**Who it is for, and why**
- A one-person start-up runs sound workshops for adult hobbyists. It wants its first robots in visitors' hands this season.
- The product is a small tracked robot that roams a room, finds things, drums on them, records the sound and plays along with it.
- Two robots a year. One person builds, alters and repairs them at a bench.

**What it must do**
- Look for objects straight ahead and 30° to each side, without touching them.
- Strike an upright object that stands 20 mm in front of it and is 160 mm tall or more, with two clearly different sounds.
- Add a third, low beat on the floor itself.
- Play each of the three beats at least twice a second.
- Record at least 15 seconds and play it back to a small group.
- Drive at 0.1 m/s, turn on the spot, climb a 10° ramp and cross 5 mm door strips.

**Limits**
- At rest, no more than 200 mm long, 130 mm wide and 200 mm high.
- No more than 600 g, ready to run.
- Visitors will pick it up one-handed by its top. Allow for a 3 g jerk.

**Power**
- Standard AA NiMH cells, 4.8 V in all, taken out to be charged.
- 4 hours of play at a mean draw of 1.7 W.
- One switch cuts everything.

**Surroundings and connections**
- Dry rooms with hard floors and short carpet.
- The owner reprograms it between sessions through a 3.5 mm stereo jack, without taking it apart.
- Any module can be unplugged and plugged back without a wiring diagram.

# The design

**What the floor and the hand ask**

I work at the 600 g limit. A 10° ramp needs 0.6 × 9.81 × sin 10° = 1.0 N from both tracks together. Turning on the spot is harder. With about 97 mm of track on the floor and a friction of 0.6, the scrubbing moment is 0.6 × 5.9 × 97 / 4 = 86 N mm. Tracks 81 mm apart must each push with 1.1 N to overcome it. A lift by the top with a 3 g jerk pulls with 0.6 × 3 × 9.81 = 17.7 N.

**Three beats from three small levers**

Two sticks stand upright at the front and fall forward onto the object. The third beat must come from the floor, so a third front stick won't do. A tail behind the robot does it, and adds 20 mm to the length.

The front sticks differ so that they sound different. The snare stick is a 104 mm strip of 0.8 mm 5052 aluminium with its front edge curled to a 4 mm round. The flat fin behind takes the crank pin; a solid 4 mm rod would leave under 1 mm of metal each side of the same hole. The hi-hat is a 90 mm glass-fibre rod with an M3 steel nut at its tip. At an object 20 mm ahead they land about 143 and 145 mm above the floor, after roughly 28° and 52° of swing.

**One-way motors with a spring to come home**

Driving each stick both ways needs a full bridge per stick. I drive it one way through a single transistor and let a spring return it. The bought 81:1 pager gearmotor gives 12 N mm stalled. Its spring gives 2.5 N mm a radian with 40° of preload, so at the full 80° swing it resists with 2.5 × 2.09 = 5.2 N mm. That leaves over 6 N mm for the blow. On the way back the spring must lift the 3 g snare strip, which takes up to 1.2 N mm, and drive the gears backwards, which only a test can settle.

A fourth such motor turns the head, this time both ways. The sonar board meets two upright 2.2 mm rods at 35° each side. There the spring asks 2.5 × 1.31 = 3.3 N mm, within the motor's 5 N mm rating.

**A deck that lies on its own running gear**

The deck is two beech strips, 136 × 24 × 4 mm, under two cross strips 3.5 mm thick. The 6 mm front axle and the 22.5 mm gearboxes lie directly under the strips, so the deck slopes 5.7°. A level deck would need 8.25 mm of packing over the axle. I accept the slope and saw the posts to suit.

A one-piece plate would also carry the load. Strips can be sawn and replaced at the bench, and the 6 mm gap between them lets the motor leads through. Uprights, dividers and pillar stand in housings 1.2 mm deep. Where a divider's housing crosses a gearbox seat, only 2 mm of wood is left, but the gearbox lies right beneath it.

**Cells behind, loudspeaker on a tower**

Under the deck, the cell holder would have to pass between gearboxes 22 mm apart. It is 26 mm wide. Turned on edge it would touch the floor near the front axle. It goes across the rear instead.

A 74 mm loudspeaker on the deck would leave 62 mm of length for everything else. I raise it on a 1.5 mm roof over two dividers and a pillar, and the boards stand beneath.

Both choices cost stability. The centre of mass lies at about (120 × 117 + 132 × 64 + 278 × 49) / 530 = 68 mm behind the front axle. The flat of the track ends at 90 mm. With the centre roughly 57 mm up, the robot tips backwards near 20°.

**Tracks that tolerate printed links**

A ready-made belt would fix the wheel spacing to its own length. Separate links let me choose the loop's length in steps of one link, and a broken one can be changed. Eighty links a year don't justify a mould, so links, sprockets and idlers are sintered in PA12 in one batch. Each track has 20 links on 1.6 mm steel pins, tight in one link and free in a 2 mm eye in the next.

Printed pitch will scatter. Until it is glued, the front axle slides about 1.5 mm each way in a 7 mm seat. That takes up 2 × 1.5 / 20 = 0.15 mm a link, with no tensioner.

**Drive**

The bought 143:1 gearmotor is rated at 80 N mm and 65 rpm, and stalls at 300 N mm. Turning on the spot takes 1.1 N × 17.85 mm = 20 N mm at each sprocket. One turn lays down 8 × 13.8 = 110 mm of track, so the robot runs at 0.12 m/s. The sprocket is keyed on the shaft's flats and held by a screw. The idlers turn on the fixed 6061 aluminium rod, between washers and M4 screws.

**Boards and leads**

The dividers' faces are 6 mm apart. That takes 2 mm of foam tape, the 1 mm recorder board and parts up to 3 mm high. The recording chip, 2.6 mm high, sits just behind the dividers. The main board stands on edge on the other side of the inner divider, with the jack's place at the rear edge above the cells. The bridge for the neck motor is on the outer divider.

Every module's lead ends in a keyed plug, and plugs that are alike on one board have the same pin-out. The battery plug is rated 3 A against a 2.5 A peak. The sonar's thin wires arch to a loudspeaker ear, which leaves the head free to turn and keeps them clear of the hi-hat.

**Building and mending it**

The deck comes first, then gearmotors, axle, wheels and links. The axle is pushed forward until both tracks are just taut, let back 0.3 mm and glued. Tail, cell holder and head follow. The boards are taped to their dividers before these go in. Then come pillar, roof, sticks, loudspeaker and microphone, and last the plugs, the loudspeaker's cord and the cells. Hot glue can be softened to free a module; the wood joints, the epoxied sticks and the cord must be cut.

**Against the brief**

- Size: met. It is 173 mm long, or 175 mm with the head fully turned. It is 108 mm wide over the holder and about 114 mm over the battery lead. The hi-hat peaks at 174 mm.
- Mass: 530 g by estimate; to be weighed.
- Looking 30° each side: met, 35°.
- Striking at 20 mm: met for objects 160 mm tall and over 60 mm wide if centred ahead, as the hi-hat lands on the robot's centre line and the snare stick about 29 mm to its left. For a narrower one the robot must stand to one side or turn between beats, which is to be tried. Low objects are missed, and the sticks have no end stops: only the pulse's length turns a missed stroke back, and trials must set it to do so within 80°.
- Two different sounds and a floor beat: the tail reaches the floor after about 23°; the sounds are to be tested.
- Two beats a second: I estimate 0.3 s a stroke with its return; to be tested.
- Recording: on paper the chip holds 20 seconds at 8 kHz, against the 15 asked for. Length and loudness are to be tested.
- Speed: met, 0.12 m/s at the rated motor speed.
- Turning and ramp: met on torque and balance. Grip isn't shown: the hard PA12 links need a friction of tan 10° = 0.18 on a smooth ramp, and rubber pads if they slip. With no encoders, it won't hold a precise course.
- Door strips: met, with 6.3 mm under the motor cradles. Long pile will drag, and the plastic bearings have no seals against fluff. A long run on short carpet must show whether the idlers need felt washers.
- Lifting by the top: to be tested. If the outer divider takes the rest, the pillar's top carries 17.7 × 19.5 / 35.3 = 9.8 N on 15 mm², or 0.7 MPa, and glue is weakest in peel. So a 2 mm nylon cord backs up the joints between the loudspeaker's basket and the deck. It is knotted in the basket's front right ear and under the right deck strip, and 17.7 N on its 3.1 mm² makes about 6 MPa. If the glue lets go, the robot hangs from it, nose up. Before any visitor lifts the robot, the cord alone must pass a test at 17.7 N.
- Four hours: met on paper, 4.8 V × 2.1 Ah / 1.7 W = 5.9 h.
- Removable AA cells and one switch: met. The cells snap into their holder, and the slide switch feeds both rails.
- Reprogramming through the jack: missed. The main board has the jack's place and notch, but the holes for its pins have still to be set out from the maker's drawing; the model has neither jack nor holes. Until then the three-pin header at the board's rear edge takes the programming lead.
- Replugging without a diagram: not met yet. The six small two-pin plugs fit one another's headers, and so do the four-pin plugs of sonar and loudspeaker. Each of these eight is to get a dot of paint, and its own header the same: six colours for the two-pin plugs, and two of them again for the four-pin ones. The dots aren't in the model yet. A careless swap is still possible. On one board it does no harm but works the wrong part; between boards nothing assures even that, so the microphone, neck and loudspeaker plugs must first get a series or pin count of their own.
- Two a year: met, with no mould made for any piece. Whether the first are ready this season hangs on delivery dates I have still to ask for.

design.py (build123d, millimetres) builds the pieces and their assembly, and ends with product, the parts list, where each made piece names the folder of its shop programs. Its other words: bodies: what moves as one, the first standing still; joins: how the copies of a body hold; joints: a tree, each at 0 in the pose drawn; stops: copies that meet at the end of a range; couples: gears, screws, belts and cables; rolls: how it runs on the floor; springs: their two ends; cables: drawn only; order: each copy with the way it comes from, and how far; show: about six seconds of the product at work; along: threaded on before the wire is fixed; yearly: how many are made in a year; spec: the ratings, loads, sizes and flows of such a product; drives: what moves each axis; tools: tool points with their payload. Part 1 of 3:

FILE: design.py
"""A tracked robot that finds things to drum on. +x is its own left, -y is forward."""

from collections import namedtuple
from functools import cache
from math import acos, asin, atan2, cos, degrees, hypot, pi, radians, sin, sqrt, tan

from build123d import *


# ---------------------------------------------------------------- Tracks
PITCH, LINKS, TEETH = 13.7, 20, 8
TRACK_W, TRACK_X = 22.9, 40.5
TREAD_H, TREAD_T, TREAD_EDGE, TREAD_FLAT, TREAD_GAP, TREAD_ROUND = 5, 1.8, 1, 16, 0.35, 0.5
KNUCKLE_R, ROOT_FILLET, LINK_DRAFT, LINK_END_LEAN = 1.9, 0.5, 1, 0.3
OUTER_KNUCKLE, INNER_KNUCKLE = (8, 10.1), (5.6, 7.8)
KNUCKLE_PLAY, JOGGLE_T, JOGGLE_R = 0.4, 1.4, 1.8
PIN_D, PIN_L, PIN_CHAMFER, PIN_LOOSE = 1.6, 22, 0.3, 2
PIN_TIGHT = PIN_D - 0.015  # guides the shank; the pin's knurl is 1.8 over its ridges, and bites however the hole prints
LOOSE_AT = PITCH - 0.1  # the eye is wide enough to hinge freely as printed, and lies back from its knuckle's middle
RUN_PITCH = LOOSE_AT + (PIN_LOOSE - PIN_D) / 2  # under pull each pin bears on the far side of its eye
SEAT_R = 17.85  # the pins' middles, seated in a wheel
WRAP = 2 * asin(RUN_PITCH / 2 / SEAT_R)  # radians from pin to pin round a wheel
AXLE_Z = SEAT_R * sin(1.5 * WRAP) + TREAD_H
WHEELBASE = 83.3  # with the axle in the middle of its seat; takes up the play of all twenty pins, and the idler's bore leaves 0.4 of slack in the loop

# ---------------------------------------------------------------- Wheels and axle
RIM_FLATS, RIM_D, RIM_BORE, RIM_W = 28.2, 29.3, 25.4, 16.5
BAND_D, BAND_W, BAND_BEVEL, NOTCH_FLOOR, NOTCH_MOUTH = 36.4, 9, 1.2, 1.6, 4
WEB, HUB_D, RIB_T = (2.5, 4.5), 11.5, 1.2
WEB_PIPS, WEB_PIP_R, HUB_PIPS, HUB_PIP_R, PIP_D = 16, 10, 4, 4.6, 1.4
SCREW_WELL_D, SCREW_HOLE_D, SOCKET_FLOOR_T, LEAD_IN, SOCKET_PLAY = 6.2, 2.5, 1.5, 0.4, 0.25
HUB_SCREW_D, HUB_SCREW_L, HUB_PILOT_D = 2.2, 9.5, 1.75  # a printed socket can't be trusted to grip, so it is screwed on
AXLE_D, AXLE_CHAMFER = 6, 0.3
AXLE_THREAD, AXLE_CORE, AXLE_TAPPED, AXLE_DRILLED, AXLE_SCREW_L = 4, 3.3, 10.5, 14, 10  # M4 in each end
IDLER_BORE, END_PLAY = 6.35, 0.25
SPACER, END_WASHER = (6.4, 12, 1.6), (4.3, 12, 1)  # bore, outside, thickness: ISO 7089 M6 and ISO 7093 M4
AXLE_END = TRACK_X + WEB[1] + END_PLAY

# ---------------------------------------------------------------- Drive gearmotor: X towards the motor, Z along the output
BOX_H, BOX_T, BOX_FRONT, BOX_WALL, BOX_X = 22.5, 18, 25.5, 1.2, 20
CAN_D, CAN_FLATS, CAN_FACE, CAN_L, CAP_L = 20, 15, 27, 21.5, 4  # 130-size motor
CRADLE_END, CRADLE_T, HOOK_AT, BOX_SCREW = 43, 1.1, 33.5, (22.3, 6)
STRAP_RIBS, STRAP_RIB_PITCH, STRAP_RIB_R = 3, 1.2, 0.3
SHAFT_D, SHAFT_FLATS, SHAFT_SHOULDER, SHAFT_END = 7, 5, 10, 18  # double-flat hobby gearmotor shaft
DRIVE_MODULE, DRIVE_PINION, DRIVE_WHEEL, MOTOR_PINION, CROWN = 0.5, 10, 35, 9, 30  # 143:1
DRIVE_CENTRES = DRIVE_MODULE * (DRIVE_PINION + DRIVE_WHEEL) / 2
DRIVE_LEVELS, DRIVE_FACES = (0.2, 3, 4.9), (1.3, 1.7)  # undersides of the three spur wheels, faces of the first two

# ---------------------------------------------------------------- Pager gearmotor: X along the crank, Z along the output, lid at Z = 0
PAGER_X, PAGER_Y, PAGER_T, LID_T, PAGER_TAB = (-6.4, 12.8), (-8.3, 4.6), 8.5, 1.2, 3.6
BARREL_AT, BARREL_D, BARREL_END, PAGER_D, PAGER_L = (9, 0.3), 8.6, 20.6, 7, 12
PAGER_SCREWS, PAGER_BOSS = ((-4.5, -5.2), (10.3, -5.2)), (4.6, -3.5)
PAGER_MODULE, PAGER_PINION, PAGER_WHEEL, PAGER_STEP, PAGER_LOW = 0.3, 8, 24, 1.45, -6.9  # 81:1
PAGER_FACES = (0.8, 0.9, 1)
PAGER_CENTRES = PAGER_MODULE * (PAGER_PINION + PAGER_WHEEL) / 2
LAYSHAFT_ANGLE = degrees(atan2(BARREL_AT[1], BARREL_AT[0]) - acos(hypot(*BARREL_AT) / 2 / PAGER_CENTRES))
LAYSHAFT = (PAGER_CENTRES * cos(radians(LAYSHAFT_ANGLE)), PAGER_CENTRES * sin(radians(LAYSHAFT_ANGLE)))
CRANK_R, CRANK_TOP, CRANK_HUB, CRANK_PIN_D, CRANK_PIN_L = 6, 7, 6.6, 2, 5
COIL_R, COIL_WIRE, COIL_TURNS, COIL_Z, LEG_L, LEG_ANGLE, SPRING_POST = 2.5, 0.35, 3, (1.5, 3), 11.5, 11, 9
HOOK_R, HOOK_L = 0.35, 1
# The spring gives 2.5 N mm a radian. Its legs are crossed 40 degrees past their free shape, so they pinch post and stub with 1.7 N mm
ARBOR_D = 3.8  # the coil would close on it only at 260 degrees, over three times as far as a stick can swing

# ---------------------------------------------------------------- Deck: X across, Y rearwards along it, Z up from the axle
STRIP_W, STRIP_T, CROSS_T, DECK_W, DECK_L, DECK_NOSE = 24, 4, 3.5, 54, 136, -25.5
SEAT_DEPTH, SEAT_CORNER, SEAT_PLAY, CRADLE_SEAT_W = 0.8, 3, 0.1, 8  # axle and gearboxes are let into the strips
AXLE_SEAT_W = 7  # the tracks' take-up: until it is glued, the axle slides about 1.5 each way along the deck
DECK_UNDER = AXLE_D / 2 - SEAT_DEPTH
DECK_MID, DECK_TOP, DECK_TAIL = DECK_UNDER + STRIP_T, DECK_UNDER + STRIP_T + CROSS_T, DECK_NOSE + DECK_L
SLOPE = degrees(asin((BOX_H - AXLE_D) / 2 / WHEELBASE))  # axle and gearboxes lie under the same strips
BOX_Y = WHEELBASE * cos(radians(SLOPE))
SEAT_SIDE, SEAT_FRONT, SEAT_REAR = BOX_X - BOX_T / 2 - SEAT_PLAY, BOX_Y - BOX_FRONT, BOX_Y + BOX_H / 2 + 1.5
CRADLE_SEAT_END = BOX_Y - CRADLE_END - SEAT_CORNER
DECK = Pos(0, 0, AXLE_Z) * Rot(SLOPE, 0, 0)
LATH_W, LATH_T = 7.5, 2
HOUSING_DEPTH, HOUSING_PLAY = 1.2, 0.2  # housed joints
BRACE_H, BRACE_FOOT, BRACE_ANGLE, UPRIGHT_SKEW, UPRIGHT_INSET, UPRIGHT_RISE = 13, 14.5, 45, 4.4, 2, 3.5
DIVIDER_W, DIVIDER_T, DIVIDER_X, TOWER_FRONT = 30, 3, (-19.5, -10.5), 51.5
PACKING_W, PACKING_H = 26, 55  # a slat on the inner divider that carries the main board
ROOF_X, ROOF_W, ROOF_T, ROOF_FRONT, ROOF_EDGE = (-25.5, 19.5), 26, 1.5, -19.5, 0.4  # about the speaker's axis
ROOF_BED, SPEAKER_BED = 0.7, 0.8  # hot glue under the roof and on it
PILLAR_X, PILLAR_Y, POST_FOOT = ROOF_X[1] - LATH_W / 2, 59.5, DECK_MID - HOUSING_DEPTH
CORD_AT, CORD_D, CORD_HOLE, CORD_KNOT = (-23, 15), 2, 3.5, (6, 4)  # the safety cord slants to the speaker's ear, so its hole is wide; the knots can't follow it

# ---------------------------------------------------------------- Head and sticks
NECK_AT, HEAD_PAN, PAN_LIMIT = (0, -6.2, 49.3), 25, 35
PROP_X, PROP_Y, PROP_W, WINDOW_H = (0.5, 6.5), -9.2, 5.5, 6  # two props on edge under the neck motor, and the opening that the glue leaves between them
# The hot glue round the neck. Each row is a place on the motor's outline, the way out from it, and how thick the glue stands there at each level;
# where that is less than nothing, it has thinned out on the motor or drawn back under it
HEAP_FOOT, HEAP_STEP = 27.5, 2.5
HEAP = [((-4.6, 3), 170, (2.2, 1.6, 1, 0.6, 0.5, 0.5, 0.3, -0.8, -1.5)),
        ((-4.6, -6), 180, (3.6, 2.6, 1.3, 0.7, 0.5, 0.5, 0.3, -0.6, -1.2)),
        ((-3.6, -11.6), 225, (5.2, 4.1, 2.3, 0.9, 0.5, 0.6, 0.5, -0.8, -1.2)),  # the toe
        ((-1, -12.6), 260, (4, 3.4, 2.2, 1.1, 0.8, 1.3, 1.6, -0.1, -1.2)),  # the lobe on the motor's front
        ((2, -12.6), 270, (3, 2.6, 1.9, 0.7, 0, 0.2, 0.6, -0.5, -1.2)),
        ((4.8, -12.6), 275, (2.2, 1.8, 1.2, 0.3, -0.3, -0.5, -1, -1.2, -1.2)),
        ((7, -12.6), 280, (1, 0.5, -0.7, -1, -1.1, -1.2, -1.2, -1.2, -1.2)),  # the left prop's bare edge
        ((8.3, -11.2), 340, (1.2, 0.7, 0.2, 0.4, 0.5, 0.2, -0.4, -0.8, -1.2)),
        ((8.3, -9.4), 0, (2, 1, 1, 1.7, 1.6, 1.1, 0.7, 0.5, 0.3)),  # the front run
        ((8.3, -7.6), 0, (1.8, 0.6, 0.8, 1.9, 1.7, 0.9, 0.5, 0.3, 0.1)),
        ((8.3, -6), 0, (-0.6, -1, -0.8, 0.4, 0.8, 0.5, 0.3, -0.3, -0.8)),
        ((8.3, -4.3), 0, (-0.8, -1.6, -0.3, 1.5, 1.6, 1.3, 0.9, 0.5, -0.6)),  # the run that hangs short of the deck
        ((8.3, -2.4), 0, (-0.2, -1, -0.3, 1.4, 1.6, 1.3, 0.9, 0.5, -0.6)),
        ((8.3, -0.5), 0, (2.4, 1.5, 0.6, 0.5, 0.7, 0.6, 0.4, -0.2, -0.8)),
        ((8.3, 1.8), -10, (5, 4, 3, 2.2, 1.7, 1.4, 1.2, 0.9, -0.4)),
        ((8.3, 3.4), -5, (7.6, 6.6, 5.6, 4.9, 4.4, 4.2, 4.1, 3.9, 2.9)),  # the web up the left stop
        ((8.3, 4.2), 25, (9, 8.2, 7.2, 6, 4.8, 4, 3.6, 3.3, 2.4)),
        ((7.5, 6.2), 60, (3.4, 3, 2.3, 1.6, 1, 0.4, -0.5, -1, -1.4)),
        ((1, 6.6), 90, (1.6, 1.4, 1.2, 1.1, 1, 0.8, -0.6, -1.6, -2.2))]
SONAR_W, SONAR_H, SONAR_T, SONAR_LIFT = 43, 20, 1.6, 0.5
EYE_D, EYE_L, EYE_GAP, MESH_D, MESH_PITCH = 16, 12, 22.5, 13.2, 1
ROD_D, STOP_X, STOP_L = 2.2, 11, 35  # the right stop mirrors the left one, behind the neck
STOP_Y = NECK_AT[1] + (SONAR_T / 2 + ROD_D / 2 + STOP_X * sin(radians(PAN_LIMIT))) / cos(radians(PAN_LIMIT))
SNARE_AT, HIHAT_AT = (18.5, 16, 74.6), (-8, 16, 87.4)
SNARE_L, SNARE_HEEL, SNARE_SKEW, TIP_L, TIP_T, SNARE_TIE_AT, CRANK_HOLE = 104, 5.8, 0.9, 7.5, 0.15, 27.4, 2.1
# The snare is a strip whose front edge is curled to a round; the rest stands behind that as a flat fin, with the crank pin through it
SNARE_T, CURL_D, CURL_AHEAD, CURL_ANGLE, FIN_BEHIND, PIN_PROUD = 0.8, 4, 3.2, 310, 2.8, 0.3
CREASE_ANGLE, CREASE_R, CREASE_FLAT = 40, 0.8, 0.4
HIHAT_L, HIHAT_SKEW, NUT_H = 90, -7.4, 2.4
STICK_SWING = 80  # the pulse ends at the strike, so a stick that misses turns back short of this
# Under the left strip, with its back against the left gearbox and its tab just clear of the battery holder
TAIL_AT = (BOX_X - BOX_T / 2 - PAGER_T, DECK_TAIL - PAGER_X[1] - PAGER_TAB - 0.05, DECK_UNDER + PAGER_Y[0])
TAIL_L, TAIL_HEEL, TAIL_SKEW, TUBE_W, TUBE_WALL, TUBE_R = 50, 6, 9, 5, 0.5, 1  # square tube
TAIL_CAP_L, TAIL_CAP_T, TAIL_CAP_END = 22, 0.6, 3
TAIL_STRIKE, TAIL_SWING = 23, 30  # it meets the floor at the first, and swings on to the second over a hollow

# ---------------------------------------------------------------- Speakers, microphone, battery
SPEAKER_AT, SPEAKER_TILT = (0, 63.8, 94.3), 2
ROOF_FALL = SLOPE - SPEAKER_TILT  # the roof lies square under the speaker, so the posts' tops fall towards the rear
PLATE_D, PLATE_T, MAGNET_D, MAGNET_TOP, TOP_PLATE_D, BASKET_Z = 38, 3.2, 44, 11.5, 40.5, 14
BASKET_T, BASKET_R, BASKET_TOP, EAR_R, EAR_W, EAR_H, EAR_FILLET = 0.6, 37, 32, 42, 9.5, 4.3, 2
BEEPER_D, BEEPER_T, BEEPER_MAGNET_D, BEEPER_H = 27, 3, 13, 6.2
RING_AT, RING_RISE, RING_D, RING_L, RING_BORE, RING_FLOOR = (29.6, 54.4, 54.9), 3, 20, 21, 16.8, 3
BEADS, BEAD_R, BEAD_COVE, MIC_D, MIC_L, MIC_SEAT = 5, 3.5, 0.6, 9.7, 4.5, 10
HOLDER_L, HOLDER_W, HOLDER_H, HOLDER_END, HOLDER_Z, CELL_ROW = 108, 16.5, 26, 2, 10.4, 7.5
CELL_D, CELL_L, CELL_BED, CLIP_MOUTH = 14.3, 50.3, 14.6, 13.5  # IEC HR6 (AA)
EYELET_D, EYELET_T, COIL_FOOT = 2.5, 0.4, 5.2

# ---------------------------------------------------------------- Boards: X rearwards, but forwards on the bridge, Y up, Z out of the parts side
HEADER_PITCH, HEADER_PIN, PIN_TAIL = 2.54, 0.64, 3.4
BOARD_T, TAPE_T, TAPE_W, TAPE_L = 1.6, 2, 3, 24
MAIN_SIZE, MAIN_FRONT = (57, 50), 52.5
JACK_AT, JACK_NOTCH, NOTCH_R = (52.5, 42.5), (1.4, 4.4), 0.5  # CUI SJ1-3523N, 3.5 mm; its round nose hangs in a notch
LEAD_WAY = (3, 9)  # the battery's leads pass the lower rear corner
SERIAL_AT, SERIAL_HOLE, SERIAL_BODY, SERIAL_BASE, SERIAL_H, SERIAL_PIN_H = (53.3, 26.5), 1.2, 5.8, 3.2, 11.7, 12.5  # three-pin 2.54 mm friction-lock header
SWITCH_AT, SWITCH_CASE, SWITCH_PITCH, SWITCH_HOLE = (49.5, 16.5), (12.7, 6.6, 6.4), 4.7, 1.8  # C&K 1101 slide switch
SLIDER_W, SLIDER_H, SLIDER_FOOT, SWITCH_TRAVEL = 2.8, 5, (7, 4.6, 2), 2.4
RECORDER_SIZE, RECORDER_T, RECORDER_AT = (54, 32), 1, (53, 54)  # hangs from its top front corner, with Y down
BACKING_AT, BACKING_SIZE, BACKING_WAIST = ((46, 10), (46, 20)), (8, 5), 0.9  # hot glue behind the recorder, between its rows of pins
BRIDGE_SIZE, BRIDGE_AT = (30, 26), (81.5, 22)
CHIP_AT, CHIP_BODY, CHIP_SPAN, CHIP_PITCH, CHIP_PINS = (34.3, 16), (17.9, 7.5, 2.6), 10.3, 1.27, 28  # SOIC-28, on the recorder behind the dividers
# Keyed connectors. The shroud stands 'end' beyond the outer pins, 'near' to the keyed side and 'far' to the other; the plug ends at 'top'
Series = namedtuple("Series", "pitch pin hole end near far wall floor high top")
PH = Series(2, 0.5, 0.75, 1.95, 1.7, 2.8, 0.5, 1.2, 6, 8)  # JST PH
XH = Series(2.5, 0.64, 1, 2.45, 2.35, 3.4, 0.8, 2, 7, 9.8)  # JST XH
PLUG_PLAY, PLUG_LEAD_IN, PLUG_GRIP, CONTACT_W = 0.05, 0.3, 1, 1.5
# Each header: its board, first pin, direction of the row, pins and series. The battery's and the track motors' are XH. On one board,
# plugs that are alike have the same pin-out, so a swapped lead does no harm
Header = namedtuple("Header", "board at turn pins series", defaults=[PH])
HEADERS = {"battery": Header("main", (48, 5.3), 0, 2, XH), "drive": Header("main", (18, 5), 0, 4, XH),
           "snare": Header("main", (3.2, 27.5), 90, 2), "hi-hat": Header("main", (3.2, 36.5), 90, 2),
           "tail": Header("main", (32, 5), 0, 2), "beeper": Header("main", (39.5, 5), 0, 2),
           "sonar": Header("main", (26.5, 29.5), 0, 4), "bridge": Header("main", (31.8, 40.5), 0, 6), "recorder": Header("main", (39, 29.5), 0, 5),
           "recorder inlet": Header("recorder", (42.5, 25), 0, 5), "microphone": Header("recorder", (46, 15), 0, 2), "speaker": Header("recorder", (43, 5), 0, 4),
           "bridge inlet": Header("bridge", (4.5, 21.5), 0, 6), "neck": Header("bridge", (25.8, 9), 90, 2)}
PLUG_SIZES = {2: "Two-pin", 4: "Four-pin", 5: "Five-pin", 6: "Six-pin"}
TIE_T, TIE_W = 0.8, 2.5  # cable ties


def frame(origin, x_dir, z_dir):
    return Plane(origin, x_dir=x_dir, z_dir=z_dir).location


def point(place, x=0, y=0, z=0):
    return (place * Pos(x, y, z)).position


def heading(place, x=0, y=0, z=0):
    return point(place, x, y, z) - place.position


def leaning(origin, lean):
    """A stick's gearmotor: output to the left, crank down, top leaning forward."""
    return frame(origin, (0, sin(radians(lean)), -cos(radians(lean))), (1, 0, 0))


SIDES = (1, -1)
DRIVES = [DECK * frame((side * BOX_X, BOX_Y, (AXLE_D - BOX_H) / 2), (0, -1, 0), (side, 0, 0)) for side in SIDES]
SPROCKETS = [frame((side * TRACK_X, WHEELBASE, AXLE_Z), (0, -1, 0), (side, 0, 0)) for side in SIDES]
IDLERS = [frame((side * TRACK_X, 0, AXLE_Z), (0, -1, 0), (side, 0, 0)) for side in SIDES]
NECK = frame(NECK_AT, (0, 1, 0), (0, 0, 1))
SNARE, HIHAT = leaning(SNARE_AT, SLOPE + UPRIGHT_SKEW), leaning(HIHAT_AT, SLOPE - UPRIGHT_SKEW)
TAIL = DECK * frame(TAIL_AT, (0, 1, 0), (-1, 0, 0))
PAGERS = ((NECK, HEAD_PAN), (SNARE, 0), (HIHAT, 0), (TAIL, 0))  # place, and how far the crank is off centre
HEAD = Pos(NECK_AT) * Pos(0, 0, CRANK_TOP) * Rot(0, 0, HEAD_PAN)
SNARE_ON_CRANK = Pos(CRANK_R, 0, CRANK_TOP + CRANK_PIN_L - PIN_PROUD) * Rot(0, 0, SNARE_SKEW) * Rot(0, -90, 0)
SNARE_STICK = SNARE * SNARE_ON_CRANK
HIHAT_ROD = HIHAT * Pos(CRANK_R - CRANK_PIN_D / 2 - 0.1, 0, CRANK_TOP + ROD_D / 2) * Rot(0, 0, HIHAT_SKEW) * Rot(0, -90, 0)
TAIL_ON_CRANK = Pos(CRANK_R, 0, CRANK_TOP + TUBE_W / 2) * Rot(0, 0, TAIL_SKEW) * Rot(0, 90, 0)
TAIL_STICK = TAIL * TAIL_ON_CRANK
SPEAKER = Pos(SPEAKER_AT) * Rot(SPEAKER_TILT, 0, 0) * Rot(0, 0, 45)  # X points at the rear left ear
ROOF = Pos(SPEAKER_AT) * Rot(SPEAKER_TILT, 0, 0) * Pos(0, 0, -SPEAKER_BED)  # its top face
LAMP = SPEAKER * Pos(EAR_R, 0, BASKET_TOP - EAR_H - 1) * Rot(0, 0, 80)
BEEPER = DECK * Pos(0, 0, -AXLE_D / 2 - BEEPER_H)
RING = DECK * Pos(RING_AT) * Rot(RING_RISE - 90, 0, 0)
HOLDER = DECK * Pos(0, DECK_TAIL + HOLDER_W / 2, HOLDER_Z)
MAIN_X = DIVIDER_X[1] + DIVIDER_T / 2 + LATH_T + TAPE_T
MAIN = DECK * frame((MAIN_X, MAIN_FRONT, DECK_TOP), (0, 1, 0), (1, 0, 0))
RECORDER = DECK * frame((DIVIDER_X[1] - DIVIDER_T / 2 - TAPE_T, *RECORDER_AT), (0, 1, 0), (-1, 0, 0))
BRIDGE = DECK * frame((DIVIDER_X[0] - DIVIDER_T / 2 - TAPE_T, *BRIDGE_AT), (0, -1, 0), (-1, 0, 0))
SERIAL = MAIN * Pos(*SERIAL_AT, BOARD_T)
SERIAL_PINS = [(0, k * HEADER_PITCH) for k in (-1, 0, 1)]
SWITCH = MAIN * Pos(*SWITCH_AT, BOARD_T)
SWITCH_PINS = [(k * SWITCH_PITCH, 0) for k in (-1, 0, 1)]
FACES = {"main": MAIN * Pos(0, 0, BOARD_T), "recorder": RECORDER * Pos(0, 0, RECORDER_T), "bridge": BRIDGE * Pos(0, 0, BOARD_T)}
CHIP = FACES["recorder"] * Pos(*CHIP_AT) * Rot(0, 0, 90)
CHIP_LEADS = [CHIP * Rot(0, 0, turn) * Pos((k - (CHIP_PINS / 2 - 1) / 2) * CHIP_PITCH, 0) for turn in (0, 180) for k in range(CHIP_PINS // 2)]
PLUGS = {name: FACES[header.board] * Pos(header.at) * Rot(0, 0, header.turn) for name, header in HEADERS.items()}


def over_deck(x, y, level):
    """Height of a deck face above the floor, at a place on the floor."""
    return AXLE_Z + y * tan(radians(SLOPE)) + level / cos(radians(SLOPE))


def under_roof(y):
    """Length of a post from the floor of its housing to the roof's underside, at a place along the deck."""
    middle = point(DECK.inverse() * ROOF, z=-ROOF_T)
    return middle.Z - (y - middle.Y) * tan(radians(ROOF_FALL)) - POST_FOOT


def upright_foot(motor):
    """Where a stick's upright stands in its housing, in deck coordinates, and its length."""
    place = DECK.inverse() * motor * Pos(-UPRIGHT_RISE, PAGER_Y[1] + LATH_T / 2, -UPRIGHT_INSET - LATH_W / 2)
    length = (place.position.Z - POST_FOOT) / cos(radians(UPRIGHT_SKEW))
    return point(place, length), length


def track_places(side):
    """The twenty links, pulled taut, from the front of the top run rearwards."""
    straight, past, rise = LINKS // 2 - 3, SEAT_R * cos(1.5 * WRAP), AXLE_Z - TREAD_H
    half = [(k * (WHEELBASE + 2 * past) / straight - past, rise) for k in range(straight)]
    half += [(WHEELBASE + SEAT_R * cos(k * WRAP), SEAT_R * sin(k * WRAP)) for k in (1.5, 0.5, -0.5)]
    pins = [*half, *((WHEELBASE - y, -z) for y, z in half)]
    return [Pos(side * TRACK_X, y, AXLE_Z + z) * Rot(degrees(atan2(next_z - z, next_y - y)), 0, 0) for (y, z), (next_y, next_z) in zip(pins, pins[1:] + pins[:1])]


def is_yellow(side, k):
    """The links alternate in pairs; the right track is one link further on."""
    return k % 4 in ((1, 2) if side > 0 else (2, 3))


# ---------------------------------------------------------------- Features that many pieces share
def block(x, y, z, mode=Mode.ADD):
    with Locations((sum(x) / 2, sum(y) / 2, sum(z) / 2)):
        Box(abs(x[1] - x[0]), abs(y[1] - y[0]), abs(z[1] - z[0]), mode=mode)


def boss(d, z, at=(0, 0), mode=Mode.ADD):
    with Locations((*at, sum(z) / 2)):
        Cylinder(d / 2, abs(z[1] - z[0]), mode=mode)


def bore(d, z, at=(0, 0)):
    boss(d, z, at, Mode.SUBTRACT)


def profile(points, plane=Plane.XZ, radius=0):
    """A closed outline; for revolving about Z, points are (radius, height)."""
    with BuildSketch(plane) as outline:
        with BuildLine():
            Polyline(*points, close=True)
        make_face()
        if radius:
            fillet(outline.vertices(), radius)
    return outline.sketch


def ring(inside, outside, z):
    with BuildPart() as part:
        boss(outside, z)
        bore(inside, z)
    return part.part


def gear_outline(teeth, module, z):
    """Involute teeth at 20 degrees with 0.2 module of backlash in the pair; one tooth lies on +X."""
    pitch_r, pressure = module * teeth / 2, radians(20)
    base, root, tip = pitch_r * cos(pressure), pitch_r - 1.25 * module, pitch_r + 0.9 * module

    def flank(r, side, k):
        roll = acos(min(base / r, 1))
        angle = 2 * pi * k / teeth + side * ((pi / 2 - 0.12) / teeth + tan(pressure) - pressure - tan(roll) + roll)
        return r * cos(angle), r * sin(angle)

    with BuildSketch(Plane.XY.offset(z)) as outline:
        with BuildLine():
            for k in range(teeth):
                ThreePointArc(*(flank(r, -1, k) for r in (root, pitch_r, tip)))
                Line(flank(tip, -1, k), flank(tip, 1, k))
                ThreePointArc(*(flank(r, 1, k) for r in (tip, pitch_r, root)))
                Line(flank(root, 1, k), flank(root, -1, k + 1))
        make_face()
    return outline.sketch


def meshing(turn, teeth, mate_teeth, towards):
    """The angle of a gear that lies in the direction 'towards' from one that stands at 'turn'."""
    return towards + 180 + 180 / mate_teeth - teeth / mate_teeth * (turn - towards)


def cross_screw(head_d, head_h, shank_d, length):
    with BuildPart() as part:
        boss(head_d, (0, head_h))
        fillet(part.edges().sort_by(Axis.Z)[-1], 0.45 * head_h)
        boss(shank_d, (-length, 0))
        with Locations((0, 0, head_h)), PolarLocations(0, 2, 30, 180):
            Box(0.6 * head_d, 0.15 * head_d, 1.2 * head_h, mode=Mode.SUBTRACT)
    return part.part


def mound(rows):
    """A run of glue through level ellipses (x, y, z, half width, half length)."""
    with BuildPart() as part:
        for x, y, z, a, b in rows:
            with BuildSketch(Plane.XY.offset(z)), Locations((x, y)):
                Ellipse(a, b)
        loft()
    return part.part


def drop(d, z):
    """A spindle-shaped drop of glue along Z."""
    with BuildPart() as part:
        with BuildSketch(Plane.XZ):
            with BuildLine():
                Polyline((d / 5, z[0]), (0, z[0]), (0, z[1]), (d / 5, z[1]))
                ThreePointArc((d / 5, z[1]), (d / 2, sum(z) / 2), (d / 5, z[0]))
            make_face()
        revolve()
    return part.part


# ---------------------------------------------------------------- Tracks and wheels
@cache
def make_track_link():
    """X across the track, Y from the tight pin to the loose one, Z out through the tread."""
    under, joggle = TREAD_H - TREAD_T, PITCH - KNUCKLE_R - KNUCKLE_PLAY
    (outer_in, outer_out), (inner_in, inner_out) = OUTER_KNUCKLE, INNER_KNUCKLE
    with BuildPart() as part:
        with BuildSketch(Plane.XY.offset(under)) as walls:
            bends = {(outer_out, joggle): JOGGLE_R, (inner_out, joggle): KNUCKLE_PLAY, (inner_in, joggle - JOGGLE_T): JOGGLE_R, (outer_in, joggle - JOGGLE_T): KNUCKLE_PLAY}
            corners = list(bends)
            Polygon((outer_in, -under), (outer_out, -under), *corners[:2], (inner_out, PITCH + under), (inner_in, PITCH + under), *corners[2:], align=None)
            for corner, radius in bends.items():
                fillet(walls.vertices().sort_by_distance((*corner, 0))[0], radius)
            mirror(about=Plane.YZ)
        extrude(amount=-(under + KNUCKLE_R + 0.1), taper=LINK_DRAFT)
        with BuildSketch(Plane.YZ):
            with Locations((PITCH / 2, 0)):
                SlotCenterToCenter(PITCH, 2 * KNUCKLE_R)
            Polygon((TREAD_GAP - LINK_END_LEAN, 0), (PITCH - TREAD_GAP + LINK_END_LEAN, 0), (PITCH - TREAD_GAP, under), (TREAD_GAP, under), align=None)
        extrude(amount=TRACK_W / 2, both=True, mode=Mode.INTERSECT)
        with BuildSketch(Plane.XZ.offset(-TREAD_GAP)):
            with BuildLine():
                Polyline((TRACK_W / 2, under + TREAD_EDGE), (TRACK_W / 2, under), (0, under), (0, TREAD_H), (TREAD_FLAT / 2, TREAD_H))
                TangentArc((TREAD_FLAT / 2, TREAD_H), (TRACK_W / 2, under + TREAD_EDGE), tangent=(1, 0))
            make_face()
            mirror(about=Plane.YZ)
        extrude(amount=-(PITCH - 2 * TREAD_GAP))
        fillet(part.edges().filter_by_position(Axis.Z, under + TREAD_EDGE + 0.1, TREAD_H).filter_by(Plane.XZ), TREAD_ROUND)
        roots = part.edges().filter_by_position(Axis.Z, under - 0.01, under + 0.01).filter_by_position(Axis.Y, 1, PITCH - 0.6)
        fillet(roots.filter_by(lambda edge: abs(edge.center().X) < outer_out + 0.1), ROOT_FILLET)
        for y, d in ((0, PIN_TIGHT), (LOOSE_AT, PIN_LOOSE)):
            with Locations((0, y, 0)):
                Cylinder(d / 2, TRACK_W, rotation=(0, 90, 0), mode=Mode.SUBTRACT)
    return part.part


def make_link_pin():
    with BuildPart() as part:
        Cylinder(PIN_D / 2, PIN_L, rotation=(0, 90, 0))
        chamfer(part.edges().filter_by(GeomType.CIRCLE), PIN_CHAMFER)
    return part.part


def pips(radius, count, turn):
    """A ring of small domes on a wheel's web."""
    with BuildPart() as part:
        with Locations((0, 0, WEB[1])), PolarLocations(radius, count, turn):
            Sphere(PIP_D / 2)
    return part.part


def wheel(hub_foot):
    """Z points outwards from the middle of the track. The teeth are bevelled at both sides, and lead the links' knuckles in."""
    seat = SEAT_R - PIN_D / 2
    with BuildPart() as part:
        Cylinder(BAND_D / 2, BAND_W)
        chamfer(part.edges().filter_by(GeomType.CIRCLE), BAND_BEVEL)
        with BuildSketch(), PolarLocations(0, TEETH, 180 / TEETH):
            Polygon((seat, -NOTCH_FLOOR / 2), (BAND_D / 2, -NOTCH_MOUTH / 2), (BAND_D / 2, NOTCH_MOUTH / 2), (seat, NOTCH_FLOOR / 2), align=None)
        extrude(amount=BAND_W, both=True, mode=Mode.SUBTRACT)
        with BuildSketch():
            RegularPolygon(RIM_FLATS / 2, TEETH, major_radius=False, rotation=180 / TEETH)
            Circle(RIM_D / 2, mode=Mode.INTERSECT)
        extrude(amount=RIM_W / 2, both=True)
        bore(RIM_BORE, (WEB[1], RIM_W / 2))
        bore(RIM_BORE, (-RIM_W / 2, WEB[0]))
        with BuildSketch(Plane.XY.offset(WEB[0])), PolarLocations(0, TEETH // 2, 180 / TEETH, 180):
            Rectangle(RIM_BORE + 1, RIB_T)
        extrude(amount=-(WEB[0] + RIM_W / 2))
        boss(HUB_D, (hub_foot, WEB[0]))
        add(pips(WEB_PIP_R, WEB_PIPS, 180 / WEB_PIPS))
    return part.part


def make_sprocket():
    foot, floor = BOX_X + SHAFT_SHOULDER + 0.5 - TRACK_X, BOX_X + SHAFT_END - TRACK_X
    with BuildPart() as part:
        add(wheel(foot))
        with BuildSketch(Plane.XY.offset(foot)):  # keyed by the shaft's flats; its floor is screwed against the shaft's end
            Circle((SHAFT_D + SOCKET_PLAY) / 2)
            Rectangle(SHAFT_FLATS + SOCKET_PLAY, 2 * SHAFT_D, mode=Mode.INTERSECT)
        extrude(amount=floor - foot, mode=Mode.SUBTRACT)
        chamfer(part.faces().sort_by(Axis.Z)[0].inner_wires()[0].edges(), LEAD_IN)
        bore(SCREW_WELL_D, (floor + SOCKET_FLOOR_T, WEB[1]))
        bore(SCREW_HOLE_D, (floor, floor + SOCKET_FLOOR_T))
        add(pips(HUB_PIP_R, HUB_PIPS, 180 / TEETH))
    return part.part


def make_sprocket_screw():
    # Cuts its own thread in the shaft's centre hole, deep in the sprocket's well
    return cross_screw(4.2, 1.8, HUB_SCREW_D, HUB_SCREW_L)


def make_idler():
    foot = DECK_W / 2 + 2 * SPACER[2] + END_PLAY - TRACK_X
    with BuildPart() as part:
        add(wheel(foot))
        bore(IDLER_BORE, (foot, WEB[1]))
        chamfer(part.faces().sort_by(Axis.Z)[0].inner_wires()[0].edges(), LEAD_IN)
    return part.part


def make_axle():
    """Rod, tapped in both ends: the screws draw their washers against its end faces and leave the idlers free."""
    point_l = AXLE_CORE / 2 / tan(radians(59))
    hole = [(0, 0), (0, AXLE_THREAD / 2), (AXLE_TAPPED, AXLE_THREAD / 2), (AXLE_TAPPED, AXLE_CORE / 2), (AXLE_DRILLED, AXLE_CORE / 2), (AXLE_DRILLED + point_l, 0)]
    with BuildPart() as part:
        Cylinder(AXLE_D / 2, 2 * AXLE_END, rotation=(0, 90, 0))
        chamfer(part.edges().filter_by(GeomType.CIRCLE), AXLE_CHAMFER)
        for side in SIDES:
            revolve(profile([(side * (AXLE_END - depth), r) for depth, r in hole]), Axis.X, mode=Mode.SUBTRACT)
    return part.part


def make_spacer_washer():
    return ring(*SPACER[:2], (0, SPACER[2]))


def make_end_washer():
    return ring(*END_WASHER[:2], (0, END_WASHER[2]))


def make_axle_screw():
    """ISO 1207 M4."""
    with BuildPart() as part:
        boss(7, (0, 2.6))
        fillet(part.edges().sort_by(Axis.Z)[-1], 0.5)
        block((-4, 4), (-0.6, 0.6), (1.4, 2.6), Mode.SUBTRACT)
        boss(AXLE_THREAD, (-AXLE_SCREW_L, 0))
    return part.part


# ---------------------------------------------------------------- Drive gearmotor
def can_outline(x, grow=0):
    with BuildSketch(Plane.YZ.offset(x)) as outline:
        Circle(CAN_D / 2 + grow)
        Rectangle(2 * CAN_D, CAN_FLATS + 2 * grow, mode=Mode.INTERSECT)
    return outline.sketch


def gearbox_half(side):
    room = BOX_T / 2 - BOX_WALL
    with BuildPart() as part:
        with BuildSketch() as plan:
            with Locations(((BOX_FRONT - BOX_H / 2) / 2, 0)):
                Rectangle(BOX_FRONT + BOX_H / 2, BOX_H)
            fillet(plan.vertices().group_by(Axis.X)[0], 4)
        extrude(amount=BOX_T / 2, both=True)
        fillet(part.edges().group_by(Axis.Z)[0] + part.edges().group_by(Axis.Z)[-1], 0.6)
        extrude(can_outline(BOX_FRONT, CRADLE_T), CRADLE_END - BOX_FRONT)
        block((HOOK_AT, HOOK_AT + 2.5), (-2.6, 2.6), (-BOX_T / 2 - 1.2, BOX_T / 2 + 1.2))  # strap hooks
        extrude(can_outline(CAN_FACE), CAN_L, mode=Mode.SUBTRACT)
        with BuildSketch(Plane.XY.offset(-room)):  # gear room
            with Locations(((BOX_FRONT - BOX_H / 2) / 2, 0)):
                RectangleRounded(BOX_FRONT + BOX_H / 2 - 2 * BOX_WALL, BOX_H - 2 * BOX_WALL, 3)
            with Locations(*((BOX_SCREW[0] + 0.5, s * (BOX_SCREW[1] + 2)) for s in SIDES)):
                RectangleRounded(5, 8, 1.8, mode=Mode.SUBTRACT)
        extrude(amount=2 * room, mode=Mode.SUBTRACT)
        with Locations((CAN_FACE - 2, 0, 0)):
            Cylinder(3.1, 4.2, rotation=(0, 90, 0), mode=Mode.SUBTRACT)
        split(bisect_by=Plane.XY, keep=Keep.TOP if side > 0 else Keep.BOTTOM)
        bore(2, (-room - 0.8, room + 0.8), (DRIVE_CENTRES, 0))
        for s in SIDES:
            bore(2, (-6, BOX_T / 2), (BOX_SCREW[0], s * BOX_SCREW[1]))
            bore(3.8, (BOX_T / 2 - 1.8, BOX_T / 2), (BOX_SCREW[0], s * BOX_SCREW[1]))
            bore(3, (BOX_T / 2 - 0.4, BOX_T / 2), (BOX_SCREW[0] - 3.5, s * (BOX_SCREW[1] + 2.5)))
        if side > 0:
            bore(SHAFT_D + 0.1, (room, BOX_T / 2))
        else:
            boss(4, (-room, DRIVE_LEVELS[0] - 0.1))
            bore(2.1, (-room - 0.6, DRIVE_LEVELS[0]))
    return part.part


def make_gearbox_outer_half():
    return gearbox_half(1)


def make_gearbox_inner_half():
    return gearbox_half(-1)


def make_gearbox_screw():
    return cross_screw(3.5, 1.3, 2, 12)


def make_gear_pin():
    with BuildPart() as part:
        boss(2, (-BOX_T / 2 + BOX_WALL - 0.8, BOX_T / 2 - BOX_WALL + 0.8))
    return part.part


def make_drive_motor():
    with BuildPart() as part:
        extrude(can_outline(CAN_FACE), CAN_L)
        extrude(can_outline(CAN_FACE + 0.8, -0.8), CAN_L, mode=Mode.SUBTRACT)
        with BuildSketch(Plane.YZ.offset(CAN_FACE + 5)):  # two magnets
            Circle(CAN_D / 2 - 0.5)
            Rectangle(CAN_D, 10, mode=Mode.INTERSECT)
            Circle(6.7, mode=Mode.SUBTRACT)
        extrude(amount=12)
        with Locations((CAN_FACE, 0, 0)):
            Cylinder(3, 3.2, rotation=(0, 90, 0))
            Cylinder(1.03, 4, rotation=(0, 90, 0), mode=Mode.SUBTRACT)
    return part.part


def make_motor_end_cap():
    end = CAN_FACE + CAN_L + CAP_L
    with BuildPart() as part:
        extrude(can_outline(end - CAP_L), CAP_L)
        fillet(part.faces().sort_by(Axis.X)[-1].edges(), 1)
        with Locations((end, 0, 0)):
            Cylinder(5, 4, rotation=(0, 90, 0))
        with Locations((end - CAP_L, 0, 0)):
            Cylinder(1.03, 2 * CAP_L + 1, rotation=(0, 90, 0), mode=Mode.SUBTRACT)
        for s in SIDES:  # solder tags
            block((end - 0.5, end + 2.5), (s * 6.3, s * 6.7), (-5, -3))
    return part.part


def make_drive_rotor():
    # Z runs from the pinion's middle to the end cap
    face = CAN_FACE - DRIVE_CENTRES - DRIVE_MODULE * CROWN / 2
    with BuildPart() as part:
        extrude(gear_outline(MOTOR_PINION, DRIVE_MODULE, -1.5), 4)
        boss(2, (0, face + CAN_L + CAP_L))
        boss(4, (face + 1.8, face + CAN_L - 0.2))
        with BuildSketch(Plane.XY.offset(face + 5)):  # three wound poles
            Circle(6.3)
            with PolarLocations(6, 3):
                Rectangle(6, 1.8, mode=Mode.SUBTRACT)
        extrude(amount=12)
    return part.part


def make_crown_gear():
    pitch_r, level = DRIVE_MODULE * CROWN / 2, -DRIVE_MODULE * MOTOR_PINION / 2
    with BuildPart() as part:
        with BuildSketch(Plane.YZ.offset(pitch_r - 0.5)):
            Polygon((-0.5, level - 0.7), (0.5, level - 0.7), (0.1, level + 0.4), (-0.1, level + 0.4), align=None)
        tooth = extrude(amount=1, mode=Mode.PRIVATE)
        boss(2 * pitch_r + 1.4, (level - 2, level - 0.65))
        with PolarLocations(0, CROWN):
            add(tooth)
        extrude(gear_outline(DRIVE_PINION, DRIVE_MODULE, level - 0.65), DRIVE_LEVELS[1] - 0.1 - level + 0.65)
        boss(4.5, (-BOX_T / 2 + BOX_WALL + 0.1, level - 2))
        bore(2.08, (-BOX_T / 2, BOX_T / 2))
    return part.part


def compound_gear(wheel_teeth, pinion_teeth, module, face, length, hole):
    # A wheel with its pinion; the face grows with the torque from stage to stage
    with BuildPart() as part:
        extrude(gear_outline(wheel_teeth, module, 0), face)
        extrude(gear_outline(pinion_teeth, module, face), length - face)
        bore(hole, (0, length))
    return part.part


def make_drive_gear(stage):
    return compound_gear(DRIVE_WHEEL, DRIVE_PINION, DRIVE_MODULE, DRIVE_FACES[stage], 4.6, 2.08)


def make_drive_output():
    top = BOX_T / 2 - BOX_WALL - 0.1
    with BuildPart() as part:
        extrude(gear_outline(DRIVE_WHEEL, DRIVE_MODULE, DRIVE_LEVELS[2]), top - DRIVE_LEVELS[2])
        boss(2, (-top - 0.6, top))
        boss(SHAFT_D, (top, SHAFT_END))
        for s in SIDES:
            block((s * SHAFT_FLATS / 2, s * SHAFT_D), (-SHAFT_D, SHAFT_D), (SHAFT_SHOULDER, SHAFT_END), Mode.SUBTRACT)
        bore(HUB_PILOT_D, (SHAFT_END - HUB_SCREW_L + 0.5, SHAFT_END))
    return part.part


def make_motor_strap():
    half, end = CAN_FLATS / 2 + CRADLE_T, CAN_FACE + CAN_L + CAP_L + 2
    with BuildPart() as part:
        with BuildSketch(Plane.XZ) as band:
            with Locations(((HOOK_AT - 4 + end + 1.2) / 2, 0)):
                Rectangle(end + 1.2 - HOOK_AT + 4, 2 * half + 2.4)
            fillet(band.vertices().group_by(Axis.X)[-1], 3.5)
            with Locations((end - 20, 0)):
                RectangleRounded(40, 2 * half, 2.3, mode=Mode.SUBTRACT)
        extrude(amount=6, both=True)
        for s in SIDES:
            block((HOOK_AT + 6, end + 2), (s * 3.5, s * 7), (-12, 12), Mode.SUBTRACT)
        fillet(part.edges().filter_by(Axis.Z).group_by(Axis.X)[0], 2)
        block((HOOK_AT, HOOK_AT + 4), (-3, 3), (-12, 12), Mode.SUBTRACT)
        with Locations(*((HOOK_AT + 7 + k * STRAP_RIB_PITCH, 0, s * (half + 1.2)) for k in range(STRAP_RIBS) for s in SIDES)):
            Cylinder(STRAP_RIB_R, 7, rotation=(90, 0, 0))
    return part.part


def drive_train(side):
    """Places of the output, the second and first compound gears, the crown gear and the rotor, with their teeth in mesh."""
    output = -side * SLOPE
    second = meshing(output, DRIVE_WHEEL, DRIVE_PINION, 0)
    first = meshing(second, DRIVE_WHEEL, DRIVE_PINION, 180)
    crown = meshing(first, DRIVE_WHEEL, DRIVE_PINION, 0)
    box = DRIVES[SIDES.index(side)]
    return (box * Rot(0, 0, output), box * Pos(DRIVE_CENTRES, 0, DRIVE_LEVELS[1]) * Rot(0, 0, second), box * Pos(0, 0, DRIVE_LEVELS[0]) * Rot(0, 0, first),
            box * Pos(DRIVE_CENTRES, 0, 0) * Rot(0, 0, crown),
            box * Pos(DRIVE_CENTRES + DRIVE_MODULE * CROWN / 2, 0, 0) * Rot(0, 90, 0) * Rot(0, 0, (180 + crown * CROWN) / MOTOR_PINION))


# ---------------------------------------------------------------- Pager gearmotor with its return spring
def pager_outline(z):
    with BuildSketch(Plane.XY.offset(z)) as outline:
        with Locations((sum(PAGER_X) / 2, sum(PAGER_Y) / 2)):
            Rectangle(PAGER_X[1] - PAGER_X[0], PAGER_Y[1] - PAGER_Y[0])
        fillet(outline.vertices().sort_by_distance((PAGER_X[0], PAGER_Y[1], 0))[0], 3.5)
        fillet(outline.vertices().group_by(Axis.Y)[0], 1)
    return outline.sketch


@cache
def pager_outside(tab):
    with BuildPart() as part:
        extrude(pager_outline(-PAGER_T), PAGER_T - LID_T)
        with BuildSketch(Plane.XZ.offset(5)), Locations(((sum(PAGER_X) + PAGER_TAB - tab) / 2, -4.6)):  # mounting tabs
            RectangleRounded(PAGER_X[1] - PAGER_X[0] + PAGER_TAB + tab, 4.2, 0.8)
        extrude(amount=2)
        boss(9, (-PAGER_T - 1, -PAGER_T), PAGER_BOSS)
        boss(BARREL_D, (-BARREL_END, -PAGER_T), BARREL_AT)
        fillet(part.edges().sort_by(Axis.Z)[0], 1)
    return part.part


def make_pager_housing(tab=PAGER_TAB):
    room = (PAGER_LOW - 0.1, -LID_T)
    with BuildPart() as part:
        add(pager_outside(tab))
        for d, at in ((8.2, (0, 0)), (8.2, LAYSHAFT), (3.6, BARREL_AT)):  # gear room
            bore(d, room, at)
        boss(1, (room[0], -LID_T), LAYSHAFT)
        boss(1.5, (room[0], PAGER_LOW + PAGER_STEP - 0.1))
        bore(1.06, (room[0] - 0.8, -LID_T))
        bore(3.6, (-PAGER_T, room[0]), BARREL_AT)
        bore(PAGER_D, (-BARREL_END, -BARREL_END + PAGER_L), BARREL_AT)
        block((BARREL_AT[0] - 5, BARREL_AT[0] - 2), (BARREL_AT[1] - 3, BARREL_AT[1]), (-BARREL_END + 1.5, -PAGER_T - 5), Mode.SUBTRACT)
        for at in PAGER_SCREWS:
            bore(1.4, (-5, 0), at)
    return part.part


def make_neck_housing():
    """The front tab is cut off."""
    return make_pager_housing(0)


def leg_seat(along):
    """Diameter of a peg on the crank's line that just touches both legs of the spring."""
    return 2 * (COIL_R - along * sin(radians(LEG_ANGLE))) - COIL_WIRE

def make_pager_lid():
    with BuildPart() as part:
        extrude(pager_outline(-LID_T), LID_T)
        with BuildSketch(Plane.XY.offset(-LID_T)), Locations((PAGER_X[1] - 1.8, 2.5)):
            SlotOverall(10, 3.6, rotation=90)
        extrude(amount=LID_T)
        boss(8, (0, 0.6), PAGER_BOSS)
        boss(2.4, (0, 1.1), LAYSHAFT)
        boss(6, (0, 1.1))
        boss(leg_seat(SPRING_POST), (0, COIL_Z[1] + 0.5), (SPRING_POST, 0))
        bore(2.46, (-LID_T, 1.1))
        for at in PAGER_SCREWS:
            bore(1.4, (-LID_T, 0), at)
    return part.part


def make_pager_screw():
    return cross_screw(2.9, 0.9, 1.4, 4.5)


def make_pager_motor():
    with BuildPart() as part:
        boss(PAGER_D, (-BARREL_END, -BARREL_END + PAGER_L))
        bore(0.86, (-BARREL_END + 1, 0))
        bore(5.6, (-BARREL_END + 2, -BARREL_END + PAGER_L - 1))
    return part.part


def make_pager_rotor():
    # Coreless winding, shaft and pinion
    with BuildPart() as part:
        extrude(gear_outline(PAGER_PINION, PAGER_MODULE, PAGER_LOW - 0.6), 1.8)
        boss(0.8, (-BARREL_END + 1.1, PAGER_LOW))
        boss(5.2, (-BARREL_END + 2.1, -BARREL_END + PAGER_L - 1.1))
    return part.part


def make_pager_gear(stage):
    return compound_gear(PAGER_WHEEL, PAGER_PINION, PAGER_MODULE, PAGER_FACES[stage], 2 * PAGER_STEP - 0.2, 1.06)


def make_pager_output():
    with BuildPart() as part:
        extrude(gear_outline(PAGER_WHEEL, PAGER_MODULE, PAGER_LOW + 3 * PAGER_STEP - 0.1), -LID_T - PAGER_LOW - 3 * PAGER_STEP)
        boss(1, (PAGER_LOW - 0.8, -LID_T - 0.1))
        boss(2.4, (-LID_T - 0.1, 5))
        block((-2, 2), (0.9, 2), (1.2, 5), Mode.SUBTRACT)
        bore(1.4, (1.3, 5))
    return part.part


def make_crank():
    with BuildPart() as part:
        with BuildSketch(Plane.XY.offset(CRANK_TOP - 2)):
            Circle(CRANK_HUB / 2)
            with Locations((CRANK_R, 0)):
                Circle(1.7)
            with BuildLine():
                Polyline((0.9, -3.17), (CRANK_R + 0.45, -1.63), (CRANK_R + 0.45, 1.63), (0.9, 3.17), close=True)
            make_face()
        extrude(amount=2)
        boss(CRANK_HUB, (COIL_Z[1] + 0.4, CRANK_TOP - 2))
        boss(ARBOR_D, (1.2, COIL_Z[1] + 0.4))
        boss(leg_seat(CRANK_R), (1.2, CRANK_TOP - 2), (CRANK_R, 0))
        boss(CRANK_PIN_D, (CRANK_TOP, CRANK_TOP + CRANK_PIN_L), (CRANK_R, 0))
        chamfer(part.edges().sort_by(Axis.Z)[-1], 0.3)
        with BuildSketch(Plane.XY.offset(1.2)):  # keyed by the output's flat
            Circle(1.2)
            with Locations((0, 1.9)):
                Rectangle(4, 2, mode=Mode.SUBTRACT)
        extrude(amount=3.8, mode=Mode.SUBTRACT)
        bore(1.4, (5, CRANK_TOP))
        bore(3.1, (CRANK_TOP - 1, CRANK_TOP))
    return part.part


def spring_path(turned=0):
    """Leg, coil and leg; the second leg lies on +Y and goes with the crank."""
    turns, height = COIL_TURNS + (180 + 2 * LEG_ANGLE - turned) / 360, COIL_Z[1] - COIL_Z[0]
    coil = Pos(0, 0, COIL_Z[0]) * Rot(0, 0, LEG_ANGLE - 90) * Edge.make_helix(height / turns, height, COIL_R, lefthand=True)
    return Wire([Edge.make_line(coil @ 0 - (coil % 0) * LEG_L, coil @ 0), coil, Edge.make_line(coil @ 1, coil @ 1 + (coil % 1) * LEG_L)])


def make_return_spring(turned=0):
    legs, hooks = spring_path(turned), []
    for end, way in ((0, -1), (1, 1)):  # each tip is folded back, away from the post
        tip, out = legs @ end, (legs % end) * way
        fold = tip + Vector(0, 0, way).cross(out).normalized() * (2 * HOOK_R)
        hooks += [Edge.make_tangent_arc(tip, out, fold), Edge.make_line(fold, fold - out * HOOK_L)]
    path = Wire([*hooks[1::-1], *legs.edges(), *hooks[2:]])
    with BuildPart() as part:
        with BuildSketch(Plane(legs @ 0, z_dir=legs % 0)):
            Circle(COIL_WIRE / 2)
        sweep(path=path)
    return part.part


def make_neck_spring():
    return make_return_spring(HEAD_PAN)


def pager_train(place, turned):
    """Places of the output, the three compound gears from the output back, and the rotor, with their teeth in mesh."""
    places, turn = [place * Rot(0, 0, turned)], turned
    for k, at, towards in ((2, LAYSHAFT, LAYSHAFT_ANGLE), (1, (0, 0), LAYSHAFT_ANGLE + 180), (0, LAYSHAFT, LAYSHAFT_ANGLE)):
        turn = meshing(turn, PAGER_WHEEL, PAGER_PINION, towards)
        places.append(place * Pos(*at, PAGER_LOW + k * PAGER_STEP) * Rot(0, 0, turn))
    turn = meshing(turn, PAGER_WHEEL, PAGER_PINION, degrees(atan2(BARREL_AT[1] - LAYSHAFT[1], BARREL_AT[0] - LAYSHAFT[0])))
    return [*places, place * Pos(*BARREL_AT) * Rot(0, 0, turn)]


# ---------------------------------------------------------------- Wooden frame
def deck_housings(side):
    # Middle, length, width and direction of each housing in a deck strip
    foot = upright_foot(SNARE if side > 0 else HIHAT)[0]
    housings = [((foot.X, foot.Y), LATH_W + LATH_T + 0.6, LATH_T + 2 * HOUSING_PLAY, 0)]
    if side > 0:
        return [*housings, ((PILLAR_X, PILLAR_Y), LATH_W + LATH_T + 0.4, LATH_T + HOUSING_PLAY, 0)]
    return [*housings, *(((x, TOWER_FRONT + DIVIDER_W / 2), DIVIDER_W + DIVIDER_T + 0.4, DIVIDER_T + HOUSING_PLAY, 90) for x in DIVIDER_X)]


def housing_outlines(housings, z):
    with BuildSketch(Plane.XY.offset(z)) as outline:
        for at, length, width, turn in housings:
            with Locations(at):
                SlotOverall(length, width, rotation=turn)
    return outline.sketch


def gearbox_seat(side):
    # The track pulls the gearbox against the front shoulder, and the side wall holds it square
    out = DECK_W / 2 + 2 * SEAT_CORNER
    with BuildSketch(Plane.XY.offset(DECK_UNDER)) as outline:
        with Locations((side * (SEAT_SIDE + out) / 2, (SEAT_FRONT + SEAT_REAR) / 2)):
            RectangleRounded(out - SEAT_SIDE, SEAT_REAR - SEAT_FRONT, SEAT_CORNER)
        with Locations((side * (SEAT_SIDE + BOX_X) / 2, SEAT_FRONT + SEAT_CORNER)):  # relief for the gearbox's corner
            SlotCenterToCenter(BOX_X - SEAT_SIDE, 2 * SEAT_CORNER)
        with Locations((side * BOX_X, (CRADLE_SEAT_END + BOX_Y) / 2)):  # room for the motor's cradle
            RectangleRounded(CRADLE_SEAT_W, BOX_Y - CRADLE_SEAT_END, SEAT_CORNER)
    return outline.sketch


def deck_strip(side):
    with BuildPart() as part:
        block((side * (DECK_W / 2 - STRIP_W), side * DECK_W / 2), (DECK_NOSE, DECK_TAIL), (DECK_UNDER, DECK_MID))
        extrude(housing_outlines(deck_housings(side), POST_FOOT), HOUSING_DEPTH, mode=Mode.SUBTRACT)
        extrude(gearbox_seat(side), SEAT_DEPTH, dir=(0, 0, 1), mode=Mode.SUBTRACT)
        block((-DECK_W / 2, DECK_W / 2), (-AXLE_SEAT_W / 2, AXLE_SEAT_W / 2), (DECK_UNDER, DECK_UNDER + SEAT_DEPTH), Mode.SUBTRACT)  # the axle's seat
        if side < 0:
            bore(CORD_HOLE, (DECK_UNDER, DECK_MID), CORD_AT)
    return part.part


def make_left_deck_strip():
    return deck_strip(1)


def make_right_deck_strip():
    return deck_strip(-1)


def make_cross_strip():
    with BuildPart() as part:
        block((-DECK_W / 2, DECK_W / 2), (-STRIP_W / 2, STRIP_W / 2), (0, CROSS_T))
    return part.part


def lath(length, mitre=0, width=LATH_W, thick=LATH_T, top=0):
    """Stands along Z, broad across X; foot and top are sawn so that they rise towards +Y by these angles."""
    foot_rise, top_rise = (thick / 2 * tan(radians(angle)) for angle in (mitre, top))
    with BuildPart() as part:
        extrude(profile([(-thick / 2, -foot_rise), (thick / 2, foot_rise), (thick / 2, length + top_rise), (-thick / 2, length - top_rise)], Plane.YZ), width / 2, both=True)
    return part.part


def make_snare_upright():
    return lath(upright_foot(SNARE)[1], -UPRIGHT_SKEW)


def make_hihat_upright():
    return lath(upright_foot(HIHAT)[1], UPRIGHT_SKEW)


PILLAR_L, DIVIDER_L = under_roof(PILLAR_Y), under_roof(TOWER_FRONT + DIVIDER_W / 2) - ROOF_BED
DIVIDERS = [DECK * Pos(x, TOWER_FRONT + DIVIDER_W / 2, POST_FOOT) for x in DIVIDER_X]


def make_pillar():
    return lath(PILLAR_L, top=-ROOF_FALL)


def make_divider():
    return lath(DIVIDER_L, 0, DIVIDER_T, DIVIDER_W, -ROOF_FALL)


def make_packing_slat():
    return lath(PACKING_H, 0, LATH_T, PACKING_W)


PROP_FOOT = over_deck(0, PROP_Y, DECK_TOP)
PROP_L = NECK_AT[2] - PAGER_T - PROP_FOOT
PROPS = [Pos(x, PROP_Y, PROP_FOOT) for x in PROP_X]


def make_neck_prop():
    return lath(PROP_L, SLOPE, LATH_T, PROP_W)


def brace(skew):
    """Y runs away from the upright along the deck."""
    top = BRACE_FOOT - BRACE_H * tan(radians(BRACE_ANGLE))
    with BuildPart() as part:
        extrude(profile([(0, 0), (BRACE_FOOT, 0), (top, BRACE_H), (BRACE_H * tan(radians(skew)), BRACE_H)], Plane.YZ), LATH_T / 2, both=True)
    return part.part


def make_acute_brace():
    return brace(UPRIGHT_SKEW)


def make_obtuse_brace():
    return brace(-UPRIGHT_SKEW)


def upright_place(motor, skew):
    return DECK * Pos(upright_foot(motor)[0]) * Rot(skew, 0, 0)


def brace_place(motor, skew, way):
    """way is 1 behind the upright and -1 before it."""
    foot = upright_foot(motor)[0]
    y = foot.Y - HOUSING_DEPTH * tan(radians(skew)) + way * LATH_T / 2 / cos(radians(skew))
    return DECK * Pos(foot.X, y, DECK_MID) * Rot(0, 0, 90 - 90 * way)


def make_divider_glue():
    """Hot glue that has run down before the outer divider; deck coordinates."""
    x, y = DIVIDER_X[0], TOWER_FRONT
    with BuildPart() as part:
        add(mound([(x, y - 3, DECK_MID, 2.6, 4.6), (x + 1.2, y - 5.5, DECK_MID + 3, 1.8, 3.6), (x + 2, y - 6.5, DECK_MID + 6, 1.8, 3), (x + 2, y - 6, DECK_MID + 9.5, 1.4, 2.2),
                   (x + 2, y - 4.5, DECK_MID + 13.5, 0.4, 0.6)]))
        block((x - DIVIDER_T / 2, x + DIVIDER_T / 2), (y, y + DIVIDER_W), (0, DIVIDER_L), Mode.SUBTRACT)
    return part.part


def make_roof():
    """A thin slat, round at its right end and sawn square at its left."""
    tip, end = ROOF_X
    with BuildPart() as part:
        with BuildSketch():
            with Locations((tip + ROOF_W / 2, ROOF_FRONT + ROOF_W / 2)):
                Circle(ROOF_W / 2)
                Rectangle(end - tip - ROOF_W / 2, ROOF_W, align=(Align.MIN, Align.CENTER))
        extrude(amount=-ROOF_T)
        chamfer(part.faces().sort_by(Axis.Z)[-1].edges().sort_by(Axis.X)[:-1], ROOF_EDGE)
    return part.part
